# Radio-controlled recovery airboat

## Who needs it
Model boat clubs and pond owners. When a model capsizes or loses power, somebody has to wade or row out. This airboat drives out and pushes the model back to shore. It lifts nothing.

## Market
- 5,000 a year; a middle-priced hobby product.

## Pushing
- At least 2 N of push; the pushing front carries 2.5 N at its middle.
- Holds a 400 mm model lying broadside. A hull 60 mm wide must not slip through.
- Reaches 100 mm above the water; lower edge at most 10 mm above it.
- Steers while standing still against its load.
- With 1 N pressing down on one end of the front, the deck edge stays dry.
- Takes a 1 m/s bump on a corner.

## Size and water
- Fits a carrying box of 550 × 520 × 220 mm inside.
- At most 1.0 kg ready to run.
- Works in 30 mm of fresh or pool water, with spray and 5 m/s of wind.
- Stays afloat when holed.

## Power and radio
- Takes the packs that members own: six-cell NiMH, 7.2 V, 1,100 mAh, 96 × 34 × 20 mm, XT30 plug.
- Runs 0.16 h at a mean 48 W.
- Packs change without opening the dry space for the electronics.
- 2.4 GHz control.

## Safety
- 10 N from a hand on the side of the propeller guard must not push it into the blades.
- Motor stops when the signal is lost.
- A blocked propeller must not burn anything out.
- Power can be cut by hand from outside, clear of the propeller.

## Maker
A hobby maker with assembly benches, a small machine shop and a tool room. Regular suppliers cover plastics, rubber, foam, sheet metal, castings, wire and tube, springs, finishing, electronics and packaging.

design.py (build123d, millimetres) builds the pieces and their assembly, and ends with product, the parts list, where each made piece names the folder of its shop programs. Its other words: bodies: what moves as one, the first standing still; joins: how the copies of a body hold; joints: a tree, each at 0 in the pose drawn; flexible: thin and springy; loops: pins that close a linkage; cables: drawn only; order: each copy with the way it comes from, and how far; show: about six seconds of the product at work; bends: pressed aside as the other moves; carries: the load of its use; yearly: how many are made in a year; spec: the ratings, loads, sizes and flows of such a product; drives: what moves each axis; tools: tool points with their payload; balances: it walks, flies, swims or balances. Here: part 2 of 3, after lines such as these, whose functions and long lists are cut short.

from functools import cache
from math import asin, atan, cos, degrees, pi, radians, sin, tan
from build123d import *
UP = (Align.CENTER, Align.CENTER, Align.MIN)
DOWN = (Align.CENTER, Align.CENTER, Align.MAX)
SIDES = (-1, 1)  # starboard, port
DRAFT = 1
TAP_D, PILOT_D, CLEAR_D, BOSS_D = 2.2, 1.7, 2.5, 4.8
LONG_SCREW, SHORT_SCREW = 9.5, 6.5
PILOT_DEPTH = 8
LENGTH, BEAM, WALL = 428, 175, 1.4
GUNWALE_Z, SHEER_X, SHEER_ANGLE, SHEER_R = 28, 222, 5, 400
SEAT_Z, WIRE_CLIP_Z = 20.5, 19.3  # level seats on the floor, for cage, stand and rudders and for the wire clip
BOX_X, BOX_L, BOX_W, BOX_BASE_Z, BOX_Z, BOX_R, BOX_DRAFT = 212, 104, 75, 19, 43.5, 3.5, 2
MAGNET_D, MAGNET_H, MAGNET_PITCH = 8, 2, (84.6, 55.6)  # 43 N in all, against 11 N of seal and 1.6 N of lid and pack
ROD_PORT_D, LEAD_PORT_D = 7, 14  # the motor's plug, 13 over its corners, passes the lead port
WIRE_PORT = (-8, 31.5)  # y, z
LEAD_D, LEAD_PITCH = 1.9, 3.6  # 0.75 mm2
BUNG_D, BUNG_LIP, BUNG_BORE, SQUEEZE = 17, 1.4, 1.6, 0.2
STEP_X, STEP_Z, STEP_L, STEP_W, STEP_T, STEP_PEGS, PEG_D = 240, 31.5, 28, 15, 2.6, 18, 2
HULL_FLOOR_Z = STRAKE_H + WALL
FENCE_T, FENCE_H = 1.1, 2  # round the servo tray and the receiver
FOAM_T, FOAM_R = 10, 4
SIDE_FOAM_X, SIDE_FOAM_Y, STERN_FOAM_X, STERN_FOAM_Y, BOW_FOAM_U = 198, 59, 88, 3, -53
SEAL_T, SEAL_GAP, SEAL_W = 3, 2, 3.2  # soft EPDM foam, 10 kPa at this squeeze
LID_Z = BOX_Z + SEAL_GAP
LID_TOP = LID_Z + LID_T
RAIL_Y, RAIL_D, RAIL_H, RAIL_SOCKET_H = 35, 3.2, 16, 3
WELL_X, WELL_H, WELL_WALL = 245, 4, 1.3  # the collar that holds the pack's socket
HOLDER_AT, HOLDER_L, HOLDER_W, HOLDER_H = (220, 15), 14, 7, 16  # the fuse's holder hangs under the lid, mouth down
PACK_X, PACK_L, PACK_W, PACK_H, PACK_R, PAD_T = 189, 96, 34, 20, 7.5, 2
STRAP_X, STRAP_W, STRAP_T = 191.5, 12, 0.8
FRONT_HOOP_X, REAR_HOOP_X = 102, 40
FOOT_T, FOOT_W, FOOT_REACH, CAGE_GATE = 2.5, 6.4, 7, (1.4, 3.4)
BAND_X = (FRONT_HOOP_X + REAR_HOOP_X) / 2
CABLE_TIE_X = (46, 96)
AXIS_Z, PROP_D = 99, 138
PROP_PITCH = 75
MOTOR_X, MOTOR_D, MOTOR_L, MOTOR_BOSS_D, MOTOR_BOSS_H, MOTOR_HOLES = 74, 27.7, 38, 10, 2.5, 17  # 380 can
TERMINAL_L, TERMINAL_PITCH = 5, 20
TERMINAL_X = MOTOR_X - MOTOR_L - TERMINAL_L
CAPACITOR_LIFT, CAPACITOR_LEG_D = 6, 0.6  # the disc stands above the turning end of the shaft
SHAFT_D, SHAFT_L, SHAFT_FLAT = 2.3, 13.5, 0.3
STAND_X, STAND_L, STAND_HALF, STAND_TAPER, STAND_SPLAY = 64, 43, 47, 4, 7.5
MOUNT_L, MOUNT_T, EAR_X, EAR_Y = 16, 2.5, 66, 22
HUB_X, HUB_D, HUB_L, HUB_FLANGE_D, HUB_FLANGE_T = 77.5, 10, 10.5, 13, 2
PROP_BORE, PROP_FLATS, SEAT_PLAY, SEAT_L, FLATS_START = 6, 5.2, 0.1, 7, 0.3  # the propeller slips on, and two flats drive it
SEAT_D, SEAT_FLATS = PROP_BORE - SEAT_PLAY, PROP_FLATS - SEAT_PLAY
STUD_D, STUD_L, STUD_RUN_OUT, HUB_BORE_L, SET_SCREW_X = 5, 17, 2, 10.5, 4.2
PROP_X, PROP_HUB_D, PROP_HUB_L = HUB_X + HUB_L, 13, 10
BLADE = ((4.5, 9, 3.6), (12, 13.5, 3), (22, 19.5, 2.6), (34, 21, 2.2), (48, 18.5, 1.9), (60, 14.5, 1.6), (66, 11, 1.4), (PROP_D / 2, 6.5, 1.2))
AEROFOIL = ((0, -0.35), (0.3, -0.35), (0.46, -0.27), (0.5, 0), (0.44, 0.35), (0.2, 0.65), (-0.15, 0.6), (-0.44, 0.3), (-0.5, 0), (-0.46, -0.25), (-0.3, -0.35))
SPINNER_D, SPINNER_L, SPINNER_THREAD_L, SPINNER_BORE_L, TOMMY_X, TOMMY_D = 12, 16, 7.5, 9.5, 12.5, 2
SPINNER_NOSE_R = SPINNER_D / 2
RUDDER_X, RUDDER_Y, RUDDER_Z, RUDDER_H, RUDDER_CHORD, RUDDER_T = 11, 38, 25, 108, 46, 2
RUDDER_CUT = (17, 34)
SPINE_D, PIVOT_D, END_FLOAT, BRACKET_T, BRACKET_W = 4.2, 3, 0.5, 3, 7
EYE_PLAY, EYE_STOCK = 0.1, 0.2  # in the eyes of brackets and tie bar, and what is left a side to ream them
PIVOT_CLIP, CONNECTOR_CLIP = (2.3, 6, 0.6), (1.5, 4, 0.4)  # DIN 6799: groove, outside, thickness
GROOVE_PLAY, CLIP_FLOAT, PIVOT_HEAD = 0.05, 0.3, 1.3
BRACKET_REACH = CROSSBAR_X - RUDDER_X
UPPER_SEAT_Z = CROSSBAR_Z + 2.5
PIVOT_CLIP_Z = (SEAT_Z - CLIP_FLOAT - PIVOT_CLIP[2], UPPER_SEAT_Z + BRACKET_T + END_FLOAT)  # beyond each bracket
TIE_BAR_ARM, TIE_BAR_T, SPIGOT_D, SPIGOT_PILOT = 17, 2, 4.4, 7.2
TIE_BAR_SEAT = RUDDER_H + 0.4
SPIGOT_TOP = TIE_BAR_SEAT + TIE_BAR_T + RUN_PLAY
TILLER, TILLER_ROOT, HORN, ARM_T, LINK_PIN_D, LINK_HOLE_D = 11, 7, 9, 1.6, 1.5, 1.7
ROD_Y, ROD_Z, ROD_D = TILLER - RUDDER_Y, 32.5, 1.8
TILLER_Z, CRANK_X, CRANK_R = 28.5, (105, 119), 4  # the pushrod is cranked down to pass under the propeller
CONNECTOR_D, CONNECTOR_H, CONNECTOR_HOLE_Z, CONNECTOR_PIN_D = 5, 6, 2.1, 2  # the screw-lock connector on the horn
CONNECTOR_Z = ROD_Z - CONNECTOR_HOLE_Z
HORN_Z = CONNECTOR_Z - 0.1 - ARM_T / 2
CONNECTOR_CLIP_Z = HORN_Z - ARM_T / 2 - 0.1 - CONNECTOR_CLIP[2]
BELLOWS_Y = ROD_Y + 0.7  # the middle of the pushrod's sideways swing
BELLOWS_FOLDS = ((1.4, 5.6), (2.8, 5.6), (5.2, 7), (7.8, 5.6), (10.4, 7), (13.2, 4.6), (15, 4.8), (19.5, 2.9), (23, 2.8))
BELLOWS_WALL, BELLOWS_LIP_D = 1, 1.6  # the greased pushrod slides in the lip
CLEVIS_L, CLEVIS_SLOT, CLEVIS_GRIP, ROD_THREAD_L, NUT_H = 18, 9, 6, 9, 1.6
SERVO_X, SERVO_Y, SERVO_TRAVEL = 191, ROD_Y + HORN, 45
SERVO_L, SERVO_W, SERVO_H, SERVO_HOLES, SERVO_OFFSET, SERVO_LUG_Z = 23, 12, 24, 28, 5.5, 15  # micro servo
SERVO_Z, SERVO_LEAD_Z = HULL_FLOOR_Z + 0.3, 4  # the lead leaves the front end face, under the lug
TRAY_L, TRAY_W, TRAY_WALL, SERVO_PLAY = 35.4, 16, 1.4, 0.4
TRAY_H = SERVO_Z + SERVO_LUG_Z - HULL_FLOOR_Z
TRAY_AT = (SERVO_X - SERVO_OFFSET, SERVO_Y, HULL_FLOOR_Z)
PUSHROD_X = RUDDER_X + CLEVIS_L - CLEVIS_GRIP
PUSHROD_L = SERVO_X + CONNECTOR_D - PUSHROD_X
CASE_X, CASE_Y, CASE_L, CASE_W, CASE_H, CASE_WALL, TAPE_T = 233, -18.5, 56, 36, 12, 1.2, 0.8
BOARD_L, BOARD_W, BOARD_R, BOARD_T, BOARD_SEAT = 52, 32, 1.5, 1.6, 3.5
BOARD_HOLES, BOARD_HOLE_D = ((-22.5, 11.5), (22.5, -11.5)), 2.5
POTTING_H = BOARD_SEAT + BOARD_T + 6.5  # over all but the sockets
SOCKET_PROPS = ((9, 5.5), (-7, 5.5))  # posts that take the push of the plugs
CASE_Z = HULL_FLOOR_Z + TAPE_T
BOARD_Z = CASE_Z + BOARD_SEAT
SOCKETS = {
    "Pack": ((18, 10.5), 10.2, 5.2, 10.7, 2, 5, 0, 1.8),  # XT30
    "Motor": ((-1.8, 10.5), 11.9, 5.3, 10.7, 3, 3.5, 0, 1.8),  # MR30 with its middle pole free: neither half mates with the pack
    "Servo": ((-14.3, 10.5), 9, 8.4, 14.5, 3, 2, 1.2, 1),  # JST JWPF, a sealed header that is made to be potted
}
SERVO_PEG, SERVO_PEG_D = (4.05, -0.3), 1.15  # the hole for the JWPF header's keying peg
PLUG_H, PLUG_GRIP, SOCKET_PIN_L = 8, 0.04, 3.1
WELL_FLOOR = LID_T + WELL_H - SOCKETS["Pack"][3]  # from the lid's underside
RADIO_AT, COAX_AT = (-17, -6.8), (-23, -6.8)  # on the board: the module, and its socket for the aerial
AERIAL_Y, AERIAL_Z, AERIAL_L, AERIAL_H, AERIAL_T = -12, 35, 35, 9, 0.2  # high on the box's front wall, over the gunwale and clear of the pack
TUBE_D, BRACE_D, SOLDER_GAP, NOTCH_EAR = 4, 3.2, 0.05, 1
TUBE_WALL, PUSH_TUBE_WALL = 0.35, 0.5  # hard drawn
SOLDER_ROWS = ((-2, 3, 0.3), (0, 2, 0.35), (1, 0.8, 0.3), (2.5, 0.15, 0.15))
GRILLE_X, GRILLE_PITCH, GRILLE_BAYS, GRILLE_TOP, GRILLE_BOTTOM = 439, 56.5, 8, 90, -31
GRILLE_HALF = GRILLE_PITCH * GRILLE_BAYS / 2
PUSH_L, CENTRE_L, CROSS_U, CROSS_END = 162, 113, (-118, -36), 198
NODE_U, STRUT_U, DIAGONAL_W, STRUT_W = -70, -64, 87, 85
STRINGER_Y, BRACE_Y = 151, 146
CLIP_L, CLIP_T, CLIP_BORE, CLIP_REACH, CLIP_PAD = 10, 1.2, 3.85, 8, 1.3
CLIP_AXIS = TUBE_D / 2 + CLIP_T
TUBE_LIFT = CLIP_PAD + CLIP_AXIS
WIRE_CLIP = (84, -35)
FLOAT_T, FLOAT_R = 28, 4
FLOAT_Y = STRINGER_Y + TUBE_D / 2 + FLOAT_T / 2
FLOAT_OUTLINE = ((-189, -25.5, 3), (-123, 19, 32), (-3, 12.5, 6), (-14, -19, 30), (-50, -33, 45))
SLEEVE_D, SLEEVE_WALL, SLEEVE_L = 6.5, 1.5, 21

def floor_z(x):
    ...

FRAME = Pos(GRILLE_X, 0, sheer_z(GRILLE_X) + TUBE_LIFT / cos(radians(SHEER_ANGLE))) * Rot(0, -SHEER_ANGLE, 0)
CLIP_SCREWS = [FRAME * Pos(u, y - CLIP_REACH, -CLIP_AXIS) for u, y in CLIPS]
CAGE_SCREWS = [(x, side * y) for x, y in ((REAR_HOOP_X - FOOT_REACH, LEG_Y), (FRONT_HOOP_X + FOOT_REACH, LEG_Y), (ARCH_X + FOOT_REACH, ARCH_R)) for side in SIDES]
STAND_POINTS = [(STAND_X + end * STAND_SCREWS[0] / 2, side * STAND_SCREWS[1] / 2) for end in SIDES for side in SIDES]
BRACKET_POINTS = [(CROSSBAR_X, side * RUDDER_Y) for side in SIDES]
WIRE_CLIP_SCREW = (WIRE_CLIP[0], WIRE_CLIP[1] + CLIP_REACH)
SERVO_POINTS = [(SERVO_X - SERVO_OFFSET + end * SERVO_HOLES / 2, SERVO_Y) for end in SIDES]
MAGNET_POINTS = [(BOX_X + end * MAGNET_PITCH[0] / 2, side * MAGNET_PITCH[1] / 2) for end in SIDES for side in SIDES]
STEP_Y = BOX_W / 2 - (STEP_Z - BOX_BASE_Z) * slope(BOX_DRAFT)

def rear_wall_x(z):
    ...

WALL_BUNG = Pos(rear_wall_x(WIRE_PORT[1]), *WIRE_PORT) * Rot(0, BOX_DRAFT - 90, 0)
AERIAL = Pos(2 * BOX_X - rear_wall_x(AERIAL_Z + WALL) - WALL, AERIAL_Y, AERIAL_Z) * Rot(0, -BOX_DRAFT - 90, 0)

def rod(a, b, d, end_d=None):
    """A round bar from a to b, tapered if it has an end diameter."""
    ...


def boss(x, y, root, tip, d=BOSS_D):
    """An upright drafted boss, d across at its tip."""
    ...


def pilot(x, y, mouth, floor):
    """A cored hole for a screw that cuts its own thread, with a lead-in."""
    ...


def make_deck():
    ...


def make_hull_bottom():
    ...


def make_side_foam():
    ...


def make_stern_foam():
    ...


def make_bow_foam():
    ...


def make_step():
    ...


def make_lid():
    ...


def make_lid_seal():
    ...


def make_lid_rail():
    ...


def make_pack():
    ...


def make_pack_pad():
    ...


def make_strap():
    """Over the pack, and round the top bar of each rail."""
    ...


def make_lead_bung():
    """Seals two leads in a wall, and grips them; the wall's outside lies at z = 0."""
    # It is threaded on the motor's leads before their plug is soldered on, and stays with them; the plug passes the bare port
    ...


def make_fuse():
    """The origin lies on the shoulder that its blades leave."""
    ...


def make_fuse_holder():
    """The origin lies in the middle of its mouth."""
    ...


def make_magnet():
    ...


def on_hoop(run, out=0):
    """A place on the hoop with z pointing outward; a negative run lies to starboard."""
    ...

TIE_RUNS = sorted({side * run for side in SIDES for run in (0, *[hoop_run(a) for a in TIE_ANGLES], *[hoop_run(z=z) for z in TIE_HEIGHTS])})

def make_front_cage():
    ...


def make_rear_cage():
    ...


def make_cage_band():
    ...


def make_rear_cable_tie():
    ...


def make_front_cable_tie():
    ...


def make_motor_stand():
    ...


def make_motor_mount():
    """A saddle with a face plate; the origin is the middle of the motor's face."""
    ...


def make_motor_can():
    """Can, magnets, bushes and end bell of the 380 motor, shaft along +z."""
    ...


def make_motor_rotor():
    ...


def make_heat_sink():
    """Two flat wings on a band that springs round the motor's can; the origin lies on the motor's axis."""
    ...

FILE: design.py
def make_capacitor():
    """Its two legs are bent out and down, and lap the motor's terminals; the origin lies on the motor's axis."""
    with BuildPart() as part:
        with Locations(Pos(0, 0, CAPACITOR_LIFT) * Rot(0, 90, 0)):
            Cylinder(2.5, 2.2)
        fillet(part.edges().filter_by(GeomType.CIRCLE), 0.9)
        reach = TERMINAL_PITCH / 2 - 0.25 - CAPACITOR_LEG_D / 2
        for side in SIDES:
            with BuildLine() as leg:
                FilletPolyline((0, side * reach, -2), (0, side * reach, 2), (0, side * 1.25, CAPACITOR_LIFT), radius=1)
            with BuildSketch(Plane(leg.line @ 0, z_dir=leg.line % 0)):
                Circle(CAPACITOR_LEG_D / 2)
            sweep()
    return part.part


def hub_outline():
    """Radius and height, from the end at the motor to the tip of the stud."""
    flange, seat, end = HUB_L - HUB_FLANGE_T, HUB_L + SEAT_L, HUB_L + STUD_L
    return [(HUB_D / 2 - 0.4, 0), (HUB_D / 2, 0.4), (HUB_D / 2, flange - 1.5), (HUB_FLANGE_D / 2, flange), (HUB_FLANGE_D / 2, HUB_L), (SEAT_D / 2, HUB_L), (SEAT_D / 2, seat - 0.5),
            (STUD_D / 2, seat), (STUD_D / 2, end - 0.6), (STUD_D / 2 - 0.6, end)]


def make_hub():
    with BuildPart() as part:
        with BuildSketch(Plane.XZ):
            Polygon((0, 0), *hub_outline(), (0, HUB_L + STUD_L), align=None)
        revolve(axis=Axis.Z)
        with Locations(*[(0, side * (SEAT_FLATS + HUB_D) / 2, HUB_L + FLATS_START) for side in SIDES]):
            Box(HUB_D, HUB_D, SEAT_L, align=UP, mode=Mode.SUBTRACT)
        Cylinder(SHAFT_D / 2, HUB_BORE_L, align=UP, mode=Mode.SUBTRACT)
        Cylinder(SHAFT_D / 2 - 0.05, HUB_BORE_L + 0.7, align=UP, mode=Mode.SUBTRACT)
        Cone(SHAFT_D / 2 + 0.3, SHAFT_D / 2, 0.3, align=UP, mode=Mode.SUBTRACT)
        add(rod((0, 0, SET_SCREW_X), (-HUB_D, 0, SET_SCREW_X), 3), mode=Mode.SUBTRACT)  # M3
    return part.part


def blade_plane(radius):
    """The plane of a blade's section, x along its chord toward the leading edge."""
    angle = min(atan(PROP_PITCH / (2 * pi * radius)), radians(40))
    return Plane((0, radius, PROP_HUB_L / 2 + 0.3), x_dir=(-cos(angle), 0, sin(angle)), z_dir=(0, 1, 0))


def make_propeller():
    with BuildPart() as part:
        for radius, chord, thick in BLADE:
            with BuildSketch(blade_plane(radius)):
                with BuildLine():
                    points = [(u * chord, v * thick) for u, v in AEROFOIL]
                    add(Edge.make_spline(points, periodic=True, parameters=list(range(len(points) + 1))))
                make_face()
        blade = loft()
        add(blade, rotation=(0, 0, 180))
        add(boss(0, 0, 0, PROP_HUB_L, PROP_HUB_D - 0.4))
        with BuildSketch():
            Circle(PROP_BORE / 2)
            Rectangle(PROP_HUB_D, PROP_FLATS, mode=Mode.INTERSECT)
        extrude(amount=PROP_HUB_L, mode=Mode.SUBTRACT)
        Cone(PROP_BORE / 2 + 0.5, PROP_BORE / 2 - 0.5, 1, align=UP, mode=Mode.SUBTRACT)
    return part.part


def make_spinner():
    with BuildPart() as part:
        Cylinder(SPINNER_D / 2, SPINNER_L - SPINNER_NOSE_R, align=UP)
        chamfer(part.edges().sort_by(Axis.Z)[0], 0.4)
        with Locations((0, 0, SPINNER_L - SPINNER_NOSE_R)):
            Sphere(SPINNER_NOSE_R, arc_size1=0, align=UP)
        Cylinder(STUD_D / 2, SPINNER_THREAD_L, align=UP, mode=Mode.SUBTRACT)  # M5
        Cylinder(2.1, SPINNER_BORE_L, align=UP, mode=Mode.SUBTRACT)
        add(rod((0, -SPINNER_D, TOMMY_X), (0, SPINNER_D, TOMMY_X), TOMMY_D), mode=Mode.SUBTRACT)  # for a tommy bar
    return part.part


# ---------------------------------------------------------------- steering


def make_rudder():
    """The origin lies on the hinge line, level with the blade's foot."""
    low, high = SEAT_Z + BRACKET_T - RUDDER_Z, UPPER_SEAT_Z - RUDDER_Z - END_FLOAT
    with BuildPart() as part:
        with BuildSketch(Plane.XZ) as blade:
            Polygon((0, 0), (0, RUDDER_H), (-RUDDER_CHORD, RUDDER_H), (-RUDDER_CHORD, RUDDER_CUT[1]), (RUDDER_CUT[0] - RUDDER_CHORD, 0), align=None)
            fillet(blade.vertices().filter_by_position(Axis.X, -RUDDER_CHORD, -1), 2.5)
        extrude(amount=RUDDER_T / 2, both=True)
        fillet(part.edges().filter_by(Plane.XZ).filter_by_position(Axis.X, -RUDDER_CHORD, -1), 0.8)
        add(rod((0, 0, low), (0, 0, high), SPINE_D))
        # each pin passes right through its bracket, and has a groove for an E-clip beyond it
        for root, clip_z, way in zip((low, high), PIVOT_CLIP_Z, (-1, 1)):
            middle, half = clip_z + PIVOT_CLIP[2] / 2 - RUDDER_Z, (PIVOT_CLIP[2] + GROOVE_PLAY) / 2
            neck, head, tip = middle - way * half, middle + way * half, middle + way * (half + PIVOT_HEAD)
            add([rod((0, 0, a), (0, 0, b), d) for a, b, d in ((root, neck, PIVOT_D), (neck, head, PIVOT_CLIP[0]), (head, tip - way * 0.4, PIVOT_D))])
            add(rod((0, 0, tip - way * 0.4), (0, 0, tip), PIVOT_D, PIVOT_D - 0.8))
        # one moulding serves both rudders; the port one's tiller stays free
        for reach, width, thick in ((0, TILLER_ROOT, ARM_T + 0.1), (TILLER + 2, 3.6, ARM_T - 0.15)):
            with BuildSketch(Plane.XZ.offset(-reach)):
                with Locations((0, TILLER_Z - RUDDER_Z)):
                    Rectangle(width, thick)
        loft(ruled=True)
        with Locations((0, TILLER, TILLER_Z - RUDDER_Z)):
            Cylinder(LINK_HOLE_D / 2, 4, mode=Mode.SUBTRACT)
        add(rod((-TIE_BAR_ARM, 0, RUDDER_H - 1), (-TIE_BAR_ARM, 0, TIE_BAR_SEAT), SPIGOT_D + 1.8))
        add(rod((-TIE_BAR_ARM, 0, SPIGOT_TOP - SPIGOT_PILOT - 1), (-TIE_BAR_ARM, 0, SPIGOT_TOP), SPIGOT_D))
        add(pilot(-TIE_BAR_ARM, 0, SPIGOT_TOP, SPIGOT_TOP - SPIGOT_PILOT), mode=Mode.SUBTRACT)
    return part.part


def rudder_bracket(stock):
    eye = (PIVOT_D + EYE_PLAY) / 2
    with BuildPart() as part:
        with BuildSketch():
            Circle(BRACKET_W / 2)
            Rectangle(BRACKET_REACH + BRACKET_W / 2, BRACKET_W, align=(Align.MIN, Align.CENTER))
        extrude(amount=BRACKET_T, taper=DRAFT)
        with Locations((0, 0, BRACKET_T)):
            CounterSinkHole(eye - stock, eye + 0.2, counter_sink_angle=90)
        Cone(eye + 0.3, eye - stock, 0.3 + stock, align=UP, mode=Mode.SUBTRACT)
        with Locations((BRACKET_REACH, 0, BRACKET_T)):
            Hole(CLEAR_D / 2)
    return part.part


def make_rudder_bracket():
    return rudder_bracket(0)


def tie_bar(stock):
    eye = (SPIGOT_D + EYE_PLAY) / 2
    with BuildPart() as part:
        with BuildSketch() as plan:
            Rectangle(3, 2 * RUDDER_Y)
            with GridLocations(0, 2 * RUDDER_Y, 1, 2):
                Circle(eye + 1.5)
            fillet(plan.vertices().filter_by_position(Axis.X, -2, 2), 3)
        extrude(amount=TIE_BAR_T, taper=DRAFT)
        with GridLocations(0, 2 * RUDDER_Y, 1, 2):
            Cylinder(eye - stock, TIE_BAR_T, align=UP, mode=Mode.SUBTRACT)
            Cone(eye + 0.3, eye - stock, 0.3 + stock, align=UP, mode=Mode.SUBTRACT)
    return part.part


def make_tie_bar():
    return tie_bar(0)


def pushrod_path():
    rise = ROD_Z - TILLER_Z
    return [(0, 0, 0), (CRANK_X[0] - PUSHROD_X, 0, 0), (CRANK_X[1] - PUSHROD_X, 0, rise), (PUSHROD_L, 0, rise)]


def make_pushrod():
    with BuildPart() as part:
        with BuildLine():
            FilletPolyline(*pushrod_path(), radius=CRANK_R)
        with BuildSketch(Plane.YZ):
            Circle(ROD_D / 2)
        sweep()
        chamfer(part.faces().sort_by(Axis.X)[-1].edges(), 0.3)
        add(rod((0, 0, 0), (ROD_THREAD_L, 0, 0), 2))  # M2
    return part.part


def make_rod_connector():
    """It swivels in the horn, and a set screw from above locks the pushrod in its cross hole; the origin lies on its shoulder."""
    clip = CONNECTOR_CLIP_Z - CONNECTOR_Z - GROOVE_PLAY / 2
    with BuildPart() as part:
        Cylinder(CONNECTOR_D / 2, CONNECTOR_H, align=UP)
        Cylinder(CONNECTOR_PIN_D / 2, 0.6 - clip, align=DOWN)
        with BuildSketch(Plane.XY.offset(clip)):
            Circle(CONNECTOR_PIN_D)
            Circle(CONNECTOR_CLIP[0] / 2, mode=Mode.SUBTRACT)
        extrude(amount=CONNECTOR_CLIP[2] + GROOVE_PLAY, mode=Mode.SUBTRACT)
        with Locations((0, 0, CONNECTOR_HOLE_Z)):
            Cylinder(1.5, CONNECTOR_H, align=UP, mode=Mode.SUBTRACT)  # M3
        with Locations(Pos(0, 0, CONNECTOR_HOLE_Z + 0.1) * Rot(0, 90, 0)):
            Cylinder(ROD_D / 2 + 0.1, 2 * CONNECTOR_D, mode=Mode.SUBTRACT)
    return part.part


def make_clevis():
    """The origin is the pin's middle."""
    with BuildPart() as part:
        with BuildSketch():
            with Locations((CLEVIS_SLOT / 2 + 0.5, 0)):
                SlotCenterToCenter(CLEVIS_SLOT + 1, 4)
        extrude(amount=2.3, both=True)
        add(rod((CLEVIS_SLOT + 0.5, 0, 0), (CLEVIS_L, 0, 0), 3.9))
        with Locations((CLEVIS_SLOT, 0, 0)):
            Box(20, 6, ARM_T + 0.4, align=(Align.MAX, Align.CENTER, Align.CENTER), mode=Mode.SUBTRACT)
        Cylinder(LINK_PIN_D / 2, 4)
        add(rod((CLEVIS_L - CLEVIS_GRIP - 2, 0, 0), (CLEVIS_L, 0, 0), 2), mode=Mode.SUBTRACT)  # M2
    return part.part


def bellows_bore():
    """Radius and height of the inside, from the mouth in the box to the lip on the pushrod."""
    neck = ROD_PORT_D / 2 - 0.8
    return [(neck, -WALL - 1.4), (neck, 0.6), *[(r - BELLOWS_WALL - 0.15, z) for z, r in BELLOWS_FOLDS[1:-2]], *[(BELLOWS_LIP_D / 2, z) for z, _ in BELLOWS_FOLDS[-2:]]]


def make_bellows():
    with BuildPart() as part:
        with BuildSketch(Plane.XZ):
            port, inner = ROD_PORT_D / 2, SQUEEZE - WALL
            collar = [(port + 0.3, -WALL - 1.4), (port + 1.2, -WALL - 0.5), (port + 1.2, inner), (port + SQUEEZE, inner), (port + SQUEEZE, -SQUEEZE), (BELLOWS_FOLDS[0][1], -SQUEEZE)]
            Polygon(*collar, *[(r, z) for z, r in BELLOWS_FOLDS], *bellows_bore()[::-1], align=None)
        revolve(axis=Axis.Z)
    return part.part


def make_servo_case():
    """The origin lies under the output shaft."""
    with BuildPart() as part:
        with Locations((-SERVO_OFFSET, 0, 0)):
            Box(SERVO_L, SERVO_W, SERVO_H - 4, align=UP)
            with Locations((0, 0, SERVO_LUG_Z)):
                Box(SERVO_HOLES + 4.4, SERVO_W, 2, align=UP)
                with GridLocations(SERVO_HOLES, 0, 2, 1):
                    Cylinder(CLEAR_D / 2 - 0.1, 2, align=UP, mode=Mode.SUBTRACT)
        Cylinder(SERVO_W / 2 - 0.2, SERVO_H, align=UP)
        with Locations((-6, 0, 0)):
            Cylinder(2.7, SERVO_H, align=UP)
        with Locations((0, 0, SERVO_H)):
            Cylinder(2.45, 6, align=DOWN, mode=Mode.SUBTRACT)
            with Locations((0, 0, -3)):
                Cylinder(4.6, 3, align=DOWN, mode=Mode.SUBTRACT)
    return part.part


def make_servo_output():
    """Output gear, splined shaft, horn and its screw."""
    arm = HORN_Z - SERVO_Z
    with BuildPart() as part:
        with Locations((0, 0, SERVO_H - 5.95)):
            Cylinder(4.5, 2.9, align=UP)
            Cylinder(2.4, 8, align=UP)
        with Locations((0, 0, SERVO_H + 0.5)):
            Cylinder(3.4, arm + ARM_T / 2 - SERVO_H - 0.5, align=UP)
        with BuildSketch(Plane.XY.offset(arm)):
            Circle(3)
            with Locations((0, -HORN)):
                Circle(2.2)
            make_hull()
            with Locations((0, -HORN)):
                Circle(CONNECTOR_PIN_D / 2 + 0.05, mode=Mode.SUBTRACT)
        extrude(amount=ARM_T / 2, both=True)
        with Locations((0, 0, arm + ARM_T / 2)):
            Cylinder(1.9, 1.2, align=UP)
    return part.part


def tray_body(inset):
    """The servo tray's outside, or the room under it, which is open to port; the origin lies under the middle of the servo."""
    with BuildPart() as part:
        with BuildSketch(), Locations((0, SERVO_W / 2 - TRAY_W + inset)):
            Rectangle(TRAY_L - 2 * inset, TRAY_W, align=(Align.CENTER, Align.MIN))
        extrude(amount=TRAY_H - inset, taper=DRAFT)
    return part.part


def tray_window():
    with BuildPart() as part:
        with BuildSketch(Plane.XY.offset(TRAY_H)), Locations((0, -SERVO_W / 2 - SERVO_PLAY)):
            Rectangle(SERVO_L + 2 * SERVO_PLAY, TRAY_W, align=(Align.CENTER, Align.MIN))
        extrude(amount=-TRAY_H, taper=-DRAFT / 2)
    return part.part


def make_servo_tray():
    """The servo slides in from port, and its lead passes under the front boss."""
    holes = [end * SERVO_HOLES / 2 for end in SIDES]
    with BuildPart() as part:
        add(tray_body(0))
        add(tray_body(TRAY_WALL), mode=Mode.SUBTRACT)
        add([boss(x, 0, TRAY_H - TRAY_WALL, TRAY_H - PILOT_DEPTH - 1) for x in holes])
        add([tray_window(), *[pilot(x, 0, TRAY_H, TRAY_H - PILOT_DEPTH) for x in holes]], mode=Mode.SUBTRACT)
    return part.part


# ---------------------------------------------------------------- receiver unit


def socket_pins(kind):
    *_, poles, pitch, row, _ = SOCKETS[kind]
    return [((k - (poles - 1) / 2) * pitch, row) for k in range(poles)]


def make_board():
    with BuildPart() as part:
        with BuildSketch():
            RectangleRounded(BOARD_L, BOARD_W, BOARD_R)
            with Locations(*BOARD_HOLES):
                Circle(BOARD_HOLE_D / 2, mode=Mode.SUBTRACT)
            for kind, (place, *_, hole) in SOCKETS.items():
                with Locations(place), Locations(*socket_pins(kind)):
                    Circle(hole / 2, mode=Mode.SUBTRACT)
            with Locations(SOCKETS["Servo"][0]), Locations(SERVO_PEG):
                Circle(SERVO_PEG_D / 2, mode=Mode.SUBTRACT)
        extrude(amount=BOARD_T)
    return part.part


def make_receiver_case():
    posts = [*BOARD_HOLES, *[(x, -y) for x, y in BOARD_HOLES], *SOCKET_PROPS]
    with BuildPart() as part:
        with BuildSketch(Plane.XY.offset(CASE_H)):
            RectangleRounded(CASE_L, CASE_W, 3)
        extrude(amount=-CASE_H, taper=DRAFT)
        with BuildSketch(Plane.XY.offset(CASE_H)):
            RectangleRounded(CASE_L - 2 * CASE_WALL, CASE_W - 2 * CASE_WALL, 3 - CASE_WALL)
        extrude(amount=CASE_WALL - CASE_H, taper=DRAFT, mode=Mode.SUBTRACT)
        add([boss(x, y, CASE_WALL, BOARD_SEAT, BOARD_HOLE_D + 1 if (x, y) in BOARD_HOLES else 1.8) for x, y in posts])
        add([rod((x, y, BOARD_SEAT), (x, y, BOARD_SEAT + BOARD_T + 0.5), BOARD_HOLE_D - 0.1, BOARD_HOLE_D - 0.5) for x, y in BOARD_HOLES])  # pegs
    return part.part


def make_potting():
    """Clear resin that fills the case round the board, and seals it; the lamp shows through."""
    with BuildPart() as part:
        with BuildSketch(Plane.XY.offset(CASE_H)):
            RectangleRounded(CASE_L - 2 * CASE_WALL, CASE_W - 2 * CASE_WALL, 3 - CASE_WALL)
        extrude(amount=CASE_WALL - CASE_H, taper=DRAFT)
        split(bisect_by=Plane.XY.offset(POTTING_H), keep=Keep.BOTTOM)
        add(make_receiver_case(), mode=Mode.SUBTRACT)
        with BuildSketch(Plane.XY.offset(BOARD_SEAT)):
            RectangleRounded(BOARD_L, BOARD_W, BOARD_R)
        extrude(amount=BOARD_T, mode=Mode.SUBTRACT)
        add([Pos(*place, BOARD_SEAT + BOARD_T) * make_socket(kind) for kind, (place, *_) in SOCKETS.items()], mode=Mode.SUBTRACT)
    return part.part


def make_aerial():
    with BuildPart() as part:
        Box(AERIAL_H, AERIAL_L, AERIAL_T, align=UP)
    return part.part


def make_foam_tape():
    with BuildPart() as part:
        Box(CASE_L - 8, CASE_W - 9, TAPE_T, align=UP)
    return part.part


def plug_nose(kind, grip=0):
    # The part of a plug that enters its socket
    _, length, width, *_ = SOCKETS[kind]
    with BuildSketch() as nose:
        Rectangle(length - 1.4 + grip, width - 1.4 + grip)
        chamfer(nose.vertices().sort_by_distance((length, width))[0], 1.2)
    return nose.sketch


def make_socket(kind):
    _, length, width, height, *_, hole = SOCKETS[kind]
    with BuildPart() as part:
        Box(length, width, height, align=UP)
        with BuildSketch(Plane.XY.offset(height)):
            add(plug_nose(kind))
        extrude(amount=-5, mode=Mode.SUBTRACT)
        with Locations(*socket_pins(kind)):
            Cylinder(hole / 2 - 0.1, SOCKET_PIN_L, align=DOWN)
        if kind == "Servo":
            with Locations(SERVO_PEG):
                Cylinder(SERVO_PEG_D / 2 - 0.1, BOARD_T, align=DOWN)
    return part.part


def make_plug(kind):
    _, length, width, *_ = SOCKETS[kind]
    with BuildPart() as part:
        Box(length, width, PLUG_H, align=UP)
        with BuildSketch():
            add(plug_nose(kind, PLUG_GRIP))
        extrude(amount=-4.9)
    return part.part


# ---------------------------------------------------------------- push frame


def tube_line(a, b):
    """A tube's own plane in the frame: x runs from a to b."""
    way = (Vector(b) - Vector(a)).normalized()
    across = Vector(0, 1, 0) if abs(way.Y) < 1e-6 else Vector(0, 0, 1).cross(way)
    return Plane(a, x_dir=way, z_dir=way.cross(across))


U, Y, W = (1, 0, 0), (0, 1, 0), (0, 0, 1)
POST_SHARE = GRILLE_PITCH / GRILLE_HALF
POST_U, POST_W = NODE_U * (1 - POST_SHARE), DIAGONAL_W * POST_SHARE
# diameter, start, end, and for each end the way and diameter of the tube that it is notched to
TUBES = {
    "Rail": (TUBE_D, (0, -GRILLE_HALF - TUBE_D / 2, 0), (0, GRILLE_HALF + TUBE_D / 2, 0), None, None),
    "Upright": (TUBE_D, (0, 0, GRILLE_BOTTOM), (0, 0, GRILLE_TOP), (Y, TUBE_D), (Y, TUBE_D)),
    "Push tube": (TUBE_D, (0, 0, 0), (-PUSH_L, 0, 0), (W, TUBE_D), None),
    "Centre tube": (TUBE_D, (0, 0, 0), (-CENTRE_L, 0, 0), (W, TUBE_D), None),
    "Cross tube": (TUBE_D, (0, GRILLE_PITCH, 0), (0, CROSS_END, 0), (U, TUBE_D), None),
    "Stringer": (TUBE_D, (CROSS_U[0], 0, 0), (CROSS_U[1], 0, 0), (Y, TUBE_D), (Y, TUBE_D)),
    "Outrigger brace": (TUBE_D, (CROSS_U[1], BRACE_Y, 0), (0, 2 * GRILLE_PITCH, 0), (Y, TUBE_D), (W, TUBE_D)),
    "Strut": (TUBE_D, (STRUT_U, 0, 0), (0, 0, STRUT_W), (U, TUBE_D), (W, TUBE_D)),
}
for side, hand in zip(SIDES, ("Starboard", "Port")):
    TUBES[hand + " diagonal"] = (BRACE_D, (NODE_U, 0, 0), (0, side * GRILLE_HALF, DIAGONAL_W), (U, TUBE_D), (W, TUBE_D))
    TUBES[hand + " post"] = (BRACE_D, (POST_U, side * GRILLE_PITCH, 0), (POST_U, side * GRILLE_PITCH, POST_W), (U, TUBE_D), ((-NODE_U, side * GRILLE_HALF, DIAGONAL_W), BRACE_D))


UPRIGHT_Y = [(k - GRILLE_BAYS / 2) * GRILLE_PITCH for k in range(GRILLE_BAYS + 1)]
MIDDLE = GRILLE_BAYS // 2 + 1  # the middle upright
TO_SIDE = {-1: Rot(180, 0, 0), 1: Location()}  # turns a port tube over to starboard
# where the copies of each tube lie in the frame
TUBE_COPIES = {
    **{name: [Location()] for name in TUBES},
    "Rail": [Pos(0, 0, w) for w in (GRILLE_BOTTOM, GRILLE_TOP)],
    "Upright": [Pos(0, y, 0) for y in UPRIGHT_Y],
    "Push tube": [Pos(0, side * GRILLE_PITCH, 0) for side in SIDES],
    "Cross tube": [Pos(u, 0, 0) * TO_SIDE[side] for side in SIDES for u in CROSS_U],
    "Stringer": [Pos(0, side * STRINGER_Y, 0) for side in SIDES],
    "Outrigger brace": [TO_SIDE[side] for side in SIDES],
}
# For each copy of a solder fillet, the tube ends that it surrounds: tube, copy, and 0 for its start or 1 for its end
FILLETS = {
    "Tee fillet": [
        *[[("Upright", n, end)] for n in range(2, GRILLE_BAYS + 1) for end in (0, 1) if (n, end) != (MIDDLE, 1)],
        *[[(name, n + 1, end)] for name, end in (("Push tube", 0), ("Centre tube", 0), ("Cross tube", 0), ("Outrigger brace", 1)) for n in range(len(TUBE_COPIES[name]))]],
    "Corner fillet": [*[[("Upright", n, 0)] for n in (1, GRILLE_BAYS + 1)], *[[("Stringer", n, end)] for n in (1, 2) for end in (0, 1)]],
    "Starboard corner fillet": [[("Upright", 1, 1), ("Starboard diagonal", 1, 1)]],
    "Port corner fillet": [[("Upright", GRILLE_BAYS + 1, 1), ("Port diagonal", 1, 1)]],
    "Strut fillet": [[("Upright", MIDDLE, 1), ("Strut", 1, 1)]],
    "Node fillet": [[("Strut", 1, 0), ("Starboard diagonal", 1, 0), ("Port diagonal", 1, 0)]],
    "Brace fillet": [[("Outrigger brace", n, 0)] for n in (1, 2)],
    "Post foot fillet": [[(name, 1, 0)] for name in ("Starboard post", "Port post")],
    "Post head fillet": [[(name, 1, 1)] for name in ("Starboard post", "Port post")],
}
FILLET_GRAMS = (0.22, 0.2, 0.27, 0.27, 0.45, 0.55, 0.24, 0.15, 0.18)


def tube_cuts(name):
    """In the tube's own coordinates: diameter, wall, sawn ends, and each notch as centre, way and diameter."""
    d, a, b, *mates = TUBES[name]
    plane, length = tube_line(a, b), (Vector(b) - Vector(a)).length
    own = lambda way: Vector(*[Vector(way).normalized().dot(axis) for axis in (plane.x_dir, plane.y_dir, plane.z_dir)])
    notches = [(Vector(x, 0, 0), own(mate[0]), mate[1] + 2 * SOLDER_GAP) for x, mate in zip((0, length), mates) if mate]
    return d, PUSH_TUBE_WALL if name == "Push tube" else TUBE_WALL, NOTCH_EAR * bool(mates[0]), length - NOTCH_EAR * bool(mates[1]), notches


def tube(name):
    d, wall, start, end, notches = tube_cuts(name)
    with BuildPart() as part:
        with BuildSketch(Plane.YZ.offset(start)):
            Circle(d / 2)
            Circle(d / 2 - wall, mode=Mode.SUBTRACT)
        extrude(amount=end - start)
        for centre, way, size in notches:
            add(rod(centre - way * 12, centre + way * 12, size), mode=Mode.SUBTRACT)
    return part.part


def tube_places(name):
    return [FRAME * place * tube_line(*TUBES[name][1:3]).location for place in TUBE_COPIES[name]]


def tube_joint(name, number, end):
    """The plane of a tube end's joint, with x along the tube that it meets and z toward itself; its way, and both diameters."""
    d, *points, start, finish = TUBES[name]
    (host, host_d), place = (start, finish)[end], TUBE_COPIES[name][number - 1]
    node, far, beside = [(place * Pos(point)).position for point in (points[end], points[1 - end], Vector(points[end]) + host)]
    way, host = (far - node).normalized(), (beside - node).normalized()
    if (round(way.dot(host), 3) or host.Y * node.Y) < 0:  # x leans with the tube, or else points outboard
        host = -host
    return Plane(node, x_dir=host, z_dir=way - host * way.dot(host)), way, d, host_d


def solder_fillet(name):
    """The solder round a joint, in the plane of its first tube end."""
    joints = [tube_joint(*end) for end in FILLETS[name][0]]
    to_own = joints[0][0].location.inverse()
    with BuildPart() as part:
        for plane, way, d, host_d in joints:
            sine = way.dot(plane.z_dir)
            for height, along, across in SOLDER_ROWS:
                centre = plane.origin + way * (max(height + host_d / 2, 0) / sine)
                with BuildSketch(Plane(to_own * Plane(centre, x_dir=plane.x_dir, z_dir=plane.z_dir).location)):
                    Ellipse(d / 2 / sine + along, d / 2 + across)
            loft(ruled=True)
        for plane, way, d, host_d in joints:
            add(to_own * rod(plane.origin - plane.x_dir * 15, plane.origin + plane.x_dir * 15, host_d), mode=Mode.SUBTRACT)
            add(to_own * rod(plane.origin, plane.origin + way * 15, d), mode=Mode.SUBTRACT)
        if "corner" in name.lower():
            split(bisect_by=Plane.YZ.offset(TUBE_D / 2 + 0.4), keep=Keep.BOTTOM)
    return part.part


def fillet_places(name):
    return [FRAME * tube_joint(*ends[0])[0].location for ends in FILLETS[name]]


def make_rail():
    return tube("Rail")


def make_upright():
    return tube("Upright")


def make_push_tube():
    return tube("Push tube")


def make_centre_tube():
    return tube("Centre tube")


def make_cross_tube():
    return tube("Cross tube")


def make_stringer():
    return tube("Stringer")


def make_outrigger_brace():
    return tube("Outrigger brace")


def make_strut():
    return tube("Strut")


def make_starboard_diagonal():
    return tube("Starboard diagonal")


def make_port_diagonal():
    return tube("Port diagonal")


def make_starboard_post():
    return tube("Starboard post")


def make_port_post():
    return tube("Port post")


def make_float():
    """Its outline lies in x and y as u and w of the frame."""
    with BuildPart() as part:
        with BuildSketch() as side:
            Polygon(*[corner[:2] for corner in FLOAT_OUTLINE[::-1]], align=None)
            for *corner, radius in FLOAT_OUTLINE:
                fillet(side.vertices().sort_by_distance(corner)[0], radius)
        extrude(amount=FLOAT_T / 2, taper=1.5)
        fillet(part.edges().group_by(Axis.Z)[-1], FLOAT_R)
        mirror(about=Plane.XY)
        with Locations(*[(u, 0) for u in CROSS_U]):
            Cylinder(TUBE_D / 2 - 0.1, FLOAT_T, mode=Mode.SUBTRACT)
    return part.part


def make_sleeve():
    with BuildPart() as part:
        with BuildSketch():
            Circle(SLEEVE_D / 2)
            Circle(SLEEVE_D / 2 - SLEEVE_WALL, mode=Mode.SUBTRACT)
        extrude(amount=SLEEVE_L)
    return part.part


def make_clip():
    """A nylon P-clip; the origin lies under its screw."""
    with BuildPart() as part:
        with BuildSketch(Plane.YZ):
            with Locations((CLIP_REACH, CLIP_AXIS)):
                Circle(CLIP_AXIS)
            with Locations((CLIP_REACH, 0)):
                Rectangle(CLIP_REACH + 4.5, 2 * CLIP_T, align=(Align.MAX, Align.MIN))
            with Locations((CLIP_REACH, CLIP_AXIS)):
                Circle(CLIP_BORE / 2, mode=Mode.SUBTRACT)
        extrude(amount=CLIP_L / 2, both=True)
        fillet(part.edges().filter_by(Axis.Z).group_by(Axis.Y)[0], 3.5)
        Cylinder(CLEAR_D / 2, 3 * CLIP_T, align=UP, mode=Mode.SUBTRACT)
    return part.part

# ---------------------------------------------------------------- screws


def pan_screw(d, length, head_d, head_h, point, tip_d):
    with BuildPart() as part:
        with BuildSketch(Plane.XZ):
            Polygon((0, -length), (tip_d / 2, -length), (d / 2, point - length), (d / 2, 0), (head_d / 2, 0), (head_d / 2, head_h * 0.55), (head_d * 0.32, head_h), (0, head_h), align=None)
        revolve(axis=Axis.Z)
        with BuildSketch(Plane.XY.offset(head_h)):
            Rectangle(d, 0.5)
            Rectangle(0.5, d)
        extrude(amount=-head_h / 2, mode=Mode.SUBTRACT)
    return part.part


def make_long_screw():
    return pan_screw(TAP_D, LONG_SCREW, 4.2, 1.8, 1.8, 0.4)


def make_flanged_screw():
    return pan_screw(TAP_D, SHORT_SCREW, 6.5, 1.8, 1.8, 0.4)


def make_motor_screw():
    return pan_screw(2.5, 5, 5, 2.1, 0.3, 1.9)


def make_set_screw():
    with BuildPart() as part:
        Cylinder(1.5, 4, align=DOWN)
        chamfer(part.edges().sort_by(Axis.Z)[0], 0.35)
        with BuildSketch():
            RegularPolygon(0.75, 6, major_radius=False)
        extrude(amount=-1.5, mode=Mode.SUBTRACT)
    return part.part


def make_lock_nut():
    with BuildPart() as part:
        with BuildSketch():
            RegularPolygon(2, 6, major_radius=False)
        extrude(amount=NUT_H)
        Hole(1)
    return part.part


def e_clip(groove, outside, thickness):
    with BuildPart() as part:
        with BuildSketch():
            Circle(outside / 2)
            Circle(groove / 2, mode=Mode.SUBTRACT)
            Rectangle(outside, 0.85 * groove, align=(Align.MIN, Align.CENTER), mode=Mode.SUBTRACT)
        extrude(amount=thickness)
    return part.part


def make_pivot_clip():
    return e_clip(*PIVOT_CLIP)


def make_connector_clip():
    return e_clip(*CONNECTOR_CLIP)


def make_washer():
    with BuildPart() as part:
        Cylinder(5, 1, align=UP)
        Hole(2.65)
    return part.part


# ---------------------------------------------------------------- places

AHEAD, ASTERN = Rot(0, 90, 0), Rot(0, -90, 0)
OUTBOARD = {side: Rot(-90 * side, 0, 0) for side in SIDES}
RUDDER_TOP = RUDDER_Z + TIE_BAR_SEAT
PACK_Z = LID_TOP + PAD_T + PACK_H / 2
SOCKET_AT = {kind: (CASE_X + place[0], CASE_Y + place[1], BOARD_Z + BOARD_T) for kind, (place, *_) in SOCKETS.items()}
PLUG_AT = {kind: (x, y, z + SOCKETS[kind][3]) for kind, (x, y, z) in SOCKET_AT.items()}
WELL = Pos(WELL_X, 0, LID_Z + WELL_FLOOR) * Rot(0, 0, -90)  # an XT30's cut corner marks its minus pole: to starboard, with the black leads
WELL_TOP = LID_TOP + WELL_H
FUSE_AT = (*HOLDER_AT, LID_Z - HOLDER_H)

if __name__ == "__main__":
    long_screw, flanged_screw, motor_screw, set_screw = make_long_screw(), make_flanged_screw(), make_motor_screw(), make_set_screw()
    side_foam, step, lid_rail, magnet, pack_socket, pack_plug = make_side_foam(), make_step(), make_lid_rail(), make_magnet(), make_socket("Pack"), make_plug("Pack")
    rear_tie, front_tie, rudder, bracket, pivot_clip, clip = make_rear_cable_tie(), make_front_cable_tie(), make_rudder(), make_rudder_bracket(), make_pivot_clip(), make_clip()
    rail, upright, push_tube, cross_tube, stringer, brace = make_rail(), make_upright(), make_push_tube(), make_cross_tube(), make_stringer(), make_outrigger_brace()
    float_, sleeve, solder = make_float(), make_sleeve(), {name: solder_fillet(name) for name in FILLETS}
    assembly = Compound(children=[
        Location() * make_hull_bottom(),  # Hull bottom-1
        Location() * make_deck(),  # Deck-1
        *[Pos(SIDE_FOAM_X, side * SIDE_FOAM_Y, HULL_FLOOR_Z) * side_foam for side in SIDES],  # Side foam
        Pos(STERN_FOAM_X, STERN_FOAM_Y, HULL_FLOOR_Z) * make_stern_foam(),  # Stern foam-1
        FRAME * Pos(BOW_FOAM_U, 0, -TUBE_LIFT - WALL - FOAM_T) * make_bow_foam(),  # Bow foam-1
        *[Pos(STEP_X, side * STEP_Y, STEP_Z) * Rot(0, 0, 90 - 90 * side) * step for side in SIDES],  # Step
        *[Pos(x, y, z) * magnet for z in (BOX_Z - MAGNET_H, BOX_Z) for x, y in MAGNET_POINTS],  # Magnet
        WALL_BUNG * make_lead_bung(),  # Lead bung-1
        Pos(rear_wall_x(ROD_Z), BELLOWS_Y, ROD_Z) * ASTERN * make_bellows(),  # Bellows-1
        Pos(0, 0, LID_Z) * make_lid(),  # Lid-1
        Pos(BOX_X, 0, LID_Z - SEAL_T) * make_lid_seal(),  # Lid seal-1
        *[Pos(0, side * RAIL_Y, LID_TOP) * lid_rail for side in SIDES],  # Lid rail
        Pos(PACK_X, 0, LID_TOP) * make_pack_pad(),  # Pack pad-1
        Pos(PACK_X, 0, PACK_Z) * make_pack(),  # Pack-1
        Pos(STRAP_X, 0, LID_TOP) * make_strap(),  # Strap-1
        Pos(FUSE_AT) * make_fuse_holder(),  # Fuse holder-1
        Pos(FUSE_AT) * make_fuse(),  # Fuse-1
        Pos(FRONT_HOOP_X, 0, SEAT_Z) * make_front_cage(),  # Front cage-1
        Pos(REAR_HOOP_X, 0, SEAT_Z) * make_rear_cage(),  # Rear cage-1
        Pos(BAND_X, 0, SEAT_Z) * make_cage_band(),  # Cage band-1
        *[Pos(CABLE_TIE_X[0], 0, SEAT_Z) * on_hoop(run) * rear_tie for run in TIE_RUNS],  # Rear cable tie
        *[Pos(CABLE_TIE_X[1], 0, SEAT_Z) * on_hoop(run) * front_tie for run in TIE_RUNS],  # Front cable tie
        *[Pos(x, y, SEAT_Z + FOOT_T) * long_screw for x, y in CAGE_SCREWS],  # Cage screw
        Pos(STAND_X, 0, SEAT_Z) * make_motor_stand(),  # Motor stand-1
        *[Pos(x, y, SEAT_Z + FOOT_T) * long_screw for x, y in STAND_POINTS],  # Stand screw
        Pos(MOTOR_X, 0, AXIS_Z) * make_motor_mount(),  # Motor mount-1
        *[Pos(EAR_X, side * EAR_Y, AXIS_Z + FOOT_T) * long_screw for side in SIDES],  # Mount screw
        Pos(MOTOR_X, 0, AXIS_Z) * AHEAD * make_motor_can(),  # Motor can-1
        Pos(MOTOR_X, 0, AXIS_Z) * AHEAD * make_motor_rotor(),  # Motor rotor-1
        Pos(0, 0, AXIS_Z) * make_heat_sink(),  # Heat sink-1
        Pos(TERMINAL_X + 0.6, 0, AXIS_Z) * make_capacitor(),  # Capacitor-1
        *[Pos(MOTOR_X + MOUNT_T, side * MOTOR_HOLES / 2, AXIS_Z) * AHEAD * motor_screw for side in SIDES],  # Motor screw
        Pos(HUB_X, 0, AXIS_Z) * AHEAD * make_hub(),  # Hub-1
        Pos(HUB_X + SET_SCREW_X, 0, AXIS_Z + SHAFT_D / 2 - SHAFT_FLAT + 4) * set_screw,  # Set screw-1
        Pos(PROP_X, 0, AXIS_Z) * AHEAD * make_propeller(),  # Propeller-1
        Pos(PROP_X + PROP_HUB_L, 0, AXIS_Z) * AHEAD * make_washer(),  # Washer-1
        Pos(PROP_X + PROP_HUB_L + 1, 0, AXIS_Z) * AHEAD * make_spinner(),  # Spinner-1
        *[Pos(RUDDER_X, side * RUDDER_Y, RUDDER_Z) * rudder for side in SIDES],  # Rudder
        *[Pos(RUDDER_X, side * RUDDER_Y, z) * bracket for z in (SEAT_Z, UPPER_SEAT_Z) for side in SIDES],  # Rudder bracket
        *[Pos(RUDDER_X, side * RUDDER_Y, z) * pivot_clip for side in SIDES for z in PIVOT_CLIP_Z],  # Pivot clip
        *[Pos(x, y, z + BRACKET_T) * long_screw for z in (SEAT_Z, UPPER_SEAT_Z) for x, y in BRACKET_POINTS],  # Bracket screw
        Pos(RUDDER_X - TIE_BAR_ARM, 0, RUDDER_TOP) * make_tie_bar(),  # Tie bar-1
        *[Pos(RUDDER_X - TIE_BAR_ARM, side * RUDDER_Y, RUDDER_Z + SPIGOT_TOP) * flanged_screw for side in SIDES],  # Tie bar screw
        Pos(PUSHROD_X, ROD_Y, TILLER_Z) * make_pushrod(),  # Pushrod-1
        Pos(RUDDER_X, ROD_Y, TILLER_Z) * make_clevis(),  # Clevis-1
        Pos(RUDDER_X + CLEVIS_L, ROD_Y, TILLER_Z) * AHEAD * make_lock_nut(),  # Lock nut-1
        Pos(SERVO_X, ROD_Y, CONNECTOR_Z) * make_rod_connector(),  # Rod connector-1
        Pos(SERVO_X, ROD_Y, CONNECTOR_CLIP_Z) * make_connector_clip(),  # Connector clip-1
        Pos(SERVO_X, ROD_Y, ROD_Z + ROD_D / 2 + 4) * set_screw,  # Set screw-2
        Pos(TRAY_AT) * make_servo_tray(),  # Servo tray-1
        Pos(SERVO_X, SERVO_Y, SERVO_Z) * make_servo_case(),  # Servo case-1
        Pos(SERVO_X, SERVO_Y, SERVO_Z) * make_servo_output(),  # Servo output-1
        *[Pos(x, y, SERVO_Z + SERVO_LUG_Z + 2) * long_screw for x, y in SERVO_POINTS],  # Servo screw
        Pos(CASE_X, CASE_Y, HULL_FLOOR_Z) * make_foam_tape(),  # Foam tape-1
        Pos(CASE_X, CASE_Y, CASE_Z) * make_receiver_case(),  # Receiver case-1
        Pos(CASE_X, CASE_Y, CASE_Z) * make_potting(),  # Potting-1
        Pos(CASE_X, CASE_Y, BOARD_Z) * make_board(),  # Board-1
        AERIAL * make_aerial(),  # Aerial-1
        *[place * pack_socket for place in (Pos(SOCKET_AT["Pack"]), WELL)],  # Pack socket
        Pos(SOCKET_AT["Motor"]) * make_socket("Motor"),  # Motor socket-1
        Pos(SOCKET_AT["Servo"]) * make_socket("Servo"),  # Servo socket-1
        *[place * pack_plug for place in (Pos(PLUG_AT["Pack"]), WELL * Pos(0, 0, SOCKETS["Pack"][3]))],  # Pack plug
        Pos(PLUG_AT["Motor"]) * make_plug("Motor"),  # Motor plug-1
        Pos(PLUG_AT["Servo"]) * make_plug("Servo"),  # Servo plug-1
        *[place * rail for place in tube_places("Rail")],  # Rail
        *[place * upright for place in tube_places("Upright")],  # Upright
        *[place * push_tube for place in tube_places("Push tube")],  # Push tube
        tube_places("Centre tube")[0] * make_centre_tube(),  # Centre tube-1
        *[place * cross_tube for place in tube_places("Cross tube")],  # Cross tube
        *[place * stringer for place in tube_places("Stringer")],  # Stringer
        *[place * brace for place in tube_places("Outrigger brace")],  # Outrigger brace
        tube_places("Strut")[0] * make_strut(),  # Strut-1
        tube_places("Starboard diagonal")[0] * make_starboard_diagonal(),  # Starboard diagonal-1
        tube_places("Port diagonal")[0] * make_port_diagonal(),  # Port diagonal-1
        tube_places("Starboard post")[0] * make_starboard_post(),  # Starboard post-1
        tube_places("Port post")[0] * make_port_post(),  # Port post-1
        *[place * solder["Tee fillet"] for place in fillet_places("Tee fillet")],  # Tee fillet
        *[place * solder["Corner fillet"] for place in fillet_places("Corner fillet")],  # Corner fillet
        *[place * solder["Starboard corner fillet"] for place in fillet_places("Starboard corner fillet")],  # Starboard corner fillet
        *[place * solder["Port corner fillet"] for place in fillet_places("Port corner fillet")],  # Port corner fillet
        *[place * solder["Strut fillet"] for place in fillet_places("Strut fillet")],  # Strut fillet
        *[place * solder["Node fillet"] for place in fillet_places("Node fillet")],  # Node fillet
        *[place * solder["Brace fillet"] for place in fillet_places("Brace fillet")],  # Brace fillet
        *[place * solder["Post foot fillet"] for place in fillet_places("Post foot fillet")],  # Post foot fillet
        *[place * solder["Post head fillet"] for place in fillet_places("Post head fillet")],  # Post head fillet
        *[FRAME * Pos(0, side * FLOAT_Y, 0) * Rot(90, 0, 0) * float_ for side in SIDES],  # Float
        *[FRAME * Pos(u, side * (FLOAT_Y + FLOAT_T / 2), 0) * OUTBOARD[side] * sleeve for side in SIDES for u in CROSS_U],  # Sleeve
        *[place * clip for place in (*CLIP_SCREWS, Pos(*WIRE_CLIP_SCREW, WIRE_CLIP_Z) * Rot(0, 0, 180))],  # Clip
        *[place * Pos(0, 0, 2 * CLIP_T) * long_screw for place in CLIP_SCREWS],  # Clip screw
        Pos(*WIRE_CLIP_SCREW, WIRE_CLIP_Z + 2 * CLIP_T) * long_screw,  # Wire clip screw-1
    ])


def copies(piece, *numbers):
    return [f"{piece}-{n}" for n in numbers]


def every(piece, count):
    return copies(piece, *range(1, count + 1))


def made(name, material, finish, **more):
    return {name: {"folder": name.lower().replace(" ", "_"), "material": material, "finish": finish, **more}}


def put(names, way=None, travel=20, **more):
    step = {"put": [names] if isinstance(names, str) else names, **more}
    return {**step, "from": list(way), "travel": travel} if way else step


def in_frame(*way):
    return tuple(Vector(way).rotate(Axis.Y, -SHEER_ANGLE).normalized())


def lead(finish, d, *stations):
    return {"d": d, "finish": finish, "through": [["boat", list(at), list(way)] for at, way in stations]}


def pack_lead(side, finish):
    """From the pack's front in a loop to its plug, which stands on the lid."""
    y = side * socket_pins("Pack")[1][0]
    return lead(finish, LEAD_D, ((PACK_X + PACK_L / 2, y - 4, PACK_Z + 6), (1, 0, 1)), ((250, y - 2, 77), (1, 0.3, 0.3)), ((258, y + 2, 72.5), (0, 0, -1)),
                ((251, y + 1, 66.5), (-1, -0.2, -0.4)), ((WELL_X, y, WELL_TOP + PLUG_H), (0, 0, -1)))


def lid_leads():
    """From the lid's socket, the red one by way of the fuse, in a slack loop that lets the lid be laid aside, to the receiver's plug."""
    x, y, z = PLUG_AT["Pack"]
    pole, cup_z = socket_pins("Pack")[1][0], LID_Z + WELL_FLOOR - SOCKET_PIN_L
    aft, fore = [(HOLDER_AT[0] + end * HOLDER_L / 2, HOLDER_AT[1], LID_Z - FENCE_H - LEAD_D) for end in SIDES]

    def loop(side):
        return (((198, 26 + 1.2 * side, 26), (-1, 0, 0)), ((187 - 1.2 * side, 15, 26), (0, -1, 0)), ((198, 4 - 1.2 * side, 25), (1, 0, 0)),
                ((232, 4 - 1.2 * side, 23), (1, 0, 0)), ((x - side * pole, y + 11, z + PLUG_H + 1), (0.3, -0.5, 1)), ((x - side * pole, y, z + PLUG_H), (0, 0, -1)))

    return [
        lead("red rubber", LEAD_D, ((WELL_X, pole, cup_z), (0, 0, -1)), ((WELL_X - 5, pole + 5, cup_z - 5.5), (-1, 1, 0.2)), (fore, (-1, 0, 0))),
        lead("red rubber", LEAD_D, (aft, (-1, 0, 0)), ((205, 22, 34), (-0.3, 0.6, -1)), *loop(1)),
        lead("black rubber", LEAD_D, ((WELL_X, -pole, cup_z), (0, 0, -1)), ((WELL_X - 1, 6, 27), (-0.1, 1, -0.1)), ((238, 21, 26), (-0.7, 0.7, 0)), ((225, 25, 26), (-1, 0, 0)), *loop(-1)),
    ]


def aerial_lead():
    """The coax from the radio module up out of the resin, and forward to the aerial."""
    x, y = CASE_X + COAX_AT[0], CASE_Y + COAX_AT[1]
    return lead("black plastic", 1.1, ((x, y, BOARD_Z + BOARD_T), (0, 0, 1)), ((x + 10, y, 20), (1, 0, 0.1)), ((250, y + 2, 23), (1, 0.3, 0.3)),
                ((AERIAL.position.X - 1, AERIAL_Y, AERIAL_Z - 7), (0, 0.2, 1)), ((AERIAL.position.X - 0.7, AERIAL_Y, AERIAL_Z), (0, 0, 1)))


def motor_lead(side, finish):
    """From the plug through the bung in the box's rear wall, along the floor, and up inside the starboard leg."""
    x, y, z = PLUG_AT["Motor"]
    port_y, port_z = WIRE_PORT[0] + side * LEAD_PITCH / 2, WIRE_PORT[1]
    wall_x, clip_y, clip_z = rear_wall_x(port_z), WIRE_CLIP[1] + side * LEAD_D / 2, WIRE_CLIP_Z + CLIP_AXIS
    return lead(finish, LEAD_D, ((x + side * socket_pins("Motor")[-1][0], y, z + PLUG_H), (0, 0, 1)), ((x - 13, port_y - 9, z + 15.5), (-1, -0.2, 0)), ((wall_x + 30, port_y - 1, port_z + 4), (-1, 0.1, -0.2)),
                ((wall_x + 5, port_y, port_z), (-1, 0, 0)), ((wall_x - 4, port_y, port_z), (-1, 0, 0)),
                ((128, -18 + 1.1 * side, floor_z(128) + 1.2), (-1, -0.5, 0)), ((WIRE_CLIP[0] + 8, clip_y, clip_z), (-1, 0, 0)), ((WIRE_CLIP[0] - 6, clip_y, clip_z), (-1, 0, 0)),
                ((63 + 1.2 * side, -39, 40), (0, 0.1, 1)), ((60 + 1.2 * side, -34.5, 66), (-0.3, 0.1, 1)), ((42, -22 + side, 80 - side), (-1, 0.5, 0.3)),
                ((22, 10 * side - 5, AXIS_Z - 8), (0, 0.4, 1)), ((TERMINAL_X, side * TERMINAL_PITCH / 2, AXIS_Z), (1, 0, 0)))


def servo_lead(pole, finish):
    """Ground, 5 V or pulse, from the servo's front face out of the tray to port, and up to the plug."""
    x, y, z = PLUG_AT["Servo"]
    (pin_x, pin_y), face, beside = socket_pins("Servo")[1 + pole], SERVO_X - SERVO_OFFSET + SERVO_L / 2, 1.2 * pole
    return lead(finish, 1.1, ((face, SERVO_Y, SERVO_Z + SERVO_LEAD_Z + beside), (1, 0, 0)), ((face + 3.4, SERVO_Y + 4, SERVO_Z + SERVO_LEAD_Z + beside), (0, 1, 0)),
                ((face + 3.4, -9, SERVO_Z + SERVO_LEAD_Z + beside), (0, 1, 0)), ((201, -2 - beside, 18), (0.1, 0, 1)), ((204, -2 - beside, 31), (0.4, 0, 1)),
                ((212, -4 - beside, 37.5), (1, -0.3, 0)), ((x + pin_x, y + pin_y, z + PLUG_H), (0, 0, -1)))


TOP, BOTTOM, FORE, AFT = (0, 0, 1), (0, 0, -1), (1, 0, 0), (-1, 0, 0)
BLACK, WHITE = "black plastic", "white plastic"
STAINLESS = {"material": "stainless steel 304", "finish": "stainless steel"}
MOTOR = "380 brushed DC motor 7.2 V 50 W"
SERVO = "micro servo 5 V 0.2 N m, metal gears, sealed, with horn"
CABLE_TIES = every("Rear cable tie", len(TIE_RUNS)) + every("Front cable tie", len(TIE_RUNS))
SOLDER = [(f"{name}-{n}", f"{ends[0][0]}-{ends[0][1]}") for name, joints in FILLETS.items() for n, ends in enumerate(joints, 1)]  # each fillet, and its tube

SOLDERED = [
    *[(upright, rail) for upright in every("Upright", GRILLE_BAYS + 1) for rail in every("Rail", 2)],
    ("Centre tube-1", f"Upright-{MIDDLE}"), ("Strut-1", f"Upright-{MIDDLE}"), ("Strut-1", "Centre tube-1"),
]
for n, (side, hand) in enumerate(zip(SIDES, ("Starboard", "Port")), 1):
    push, crosses = f"Push tube-{n}", copies("Cross tube", 2 * n - 1, 2 * n)
    SOLDERED += [
        (push, f"Upright-{MIDDLE + side}"), *[(cross, other) for cross in crosses for other in (push, f"Stringer-{n}")],
        (f"Outrigger brace-{n}", crosses[1]), (f"Outrigger brace-{n}", f"Upright-{MIDDLE + 2 * side}"),
        (f"{hand} diagonal-1", "Centre tube-1"), (f"{hand} diagonal-1", f"Upright-{MIDDLE + side * GRILLE_BAYS // 2}"),
        (f"{hand} post-1", f"{hand} diagonal-1"), (f"{hand} post-1", push),
    ]

product = {
    "name": "Radio-controlled airboat with push grille and outrigger floats",
    "yearly": 5000,
    "pieces": {
        **made("Hull bottom", "ABS", WHITE), **made("Deck", "ABS", WHITE), **made("Servo tray", "ABS", WHITE),
        **made("Side foam", "foam", "white foam"), **made("Stern foam", "foam", "white foam"), **made("Bow foam", "foam", "white foam"),
        **made("Step", "ABS", BLACK), **made("Lid", "ABS", BLACK), **made("Lid rail", "ABS", BLACK), **made("Lid seal", "foam", "black foam"),
        **made("Bellows", "rubber EPDM", "black rubber"), **made("Lead bung", "rubber EPDM", "black rubber"),
        # The cage is of the same filled nylon as stand and mount, so that a hand's 10 N moves it by less than half of its gap to the blades
        **made("Front cage", "PA6-GF30", BLACK), **made("Rear cage", "PA6-GF30", BLACK), **made("Cage band", "PET", "clear", flexible=True),
        **made("Motor stand", "PA6-GF30", BLACK), **made("Motor mount", "PA6-GF30", BLACK), **made("Propeller", "PA6-GF30", BLACK),
        **made("Heat sink", "aluminium 5052-H32", "dark grey anodised aluminium", flexible=True),
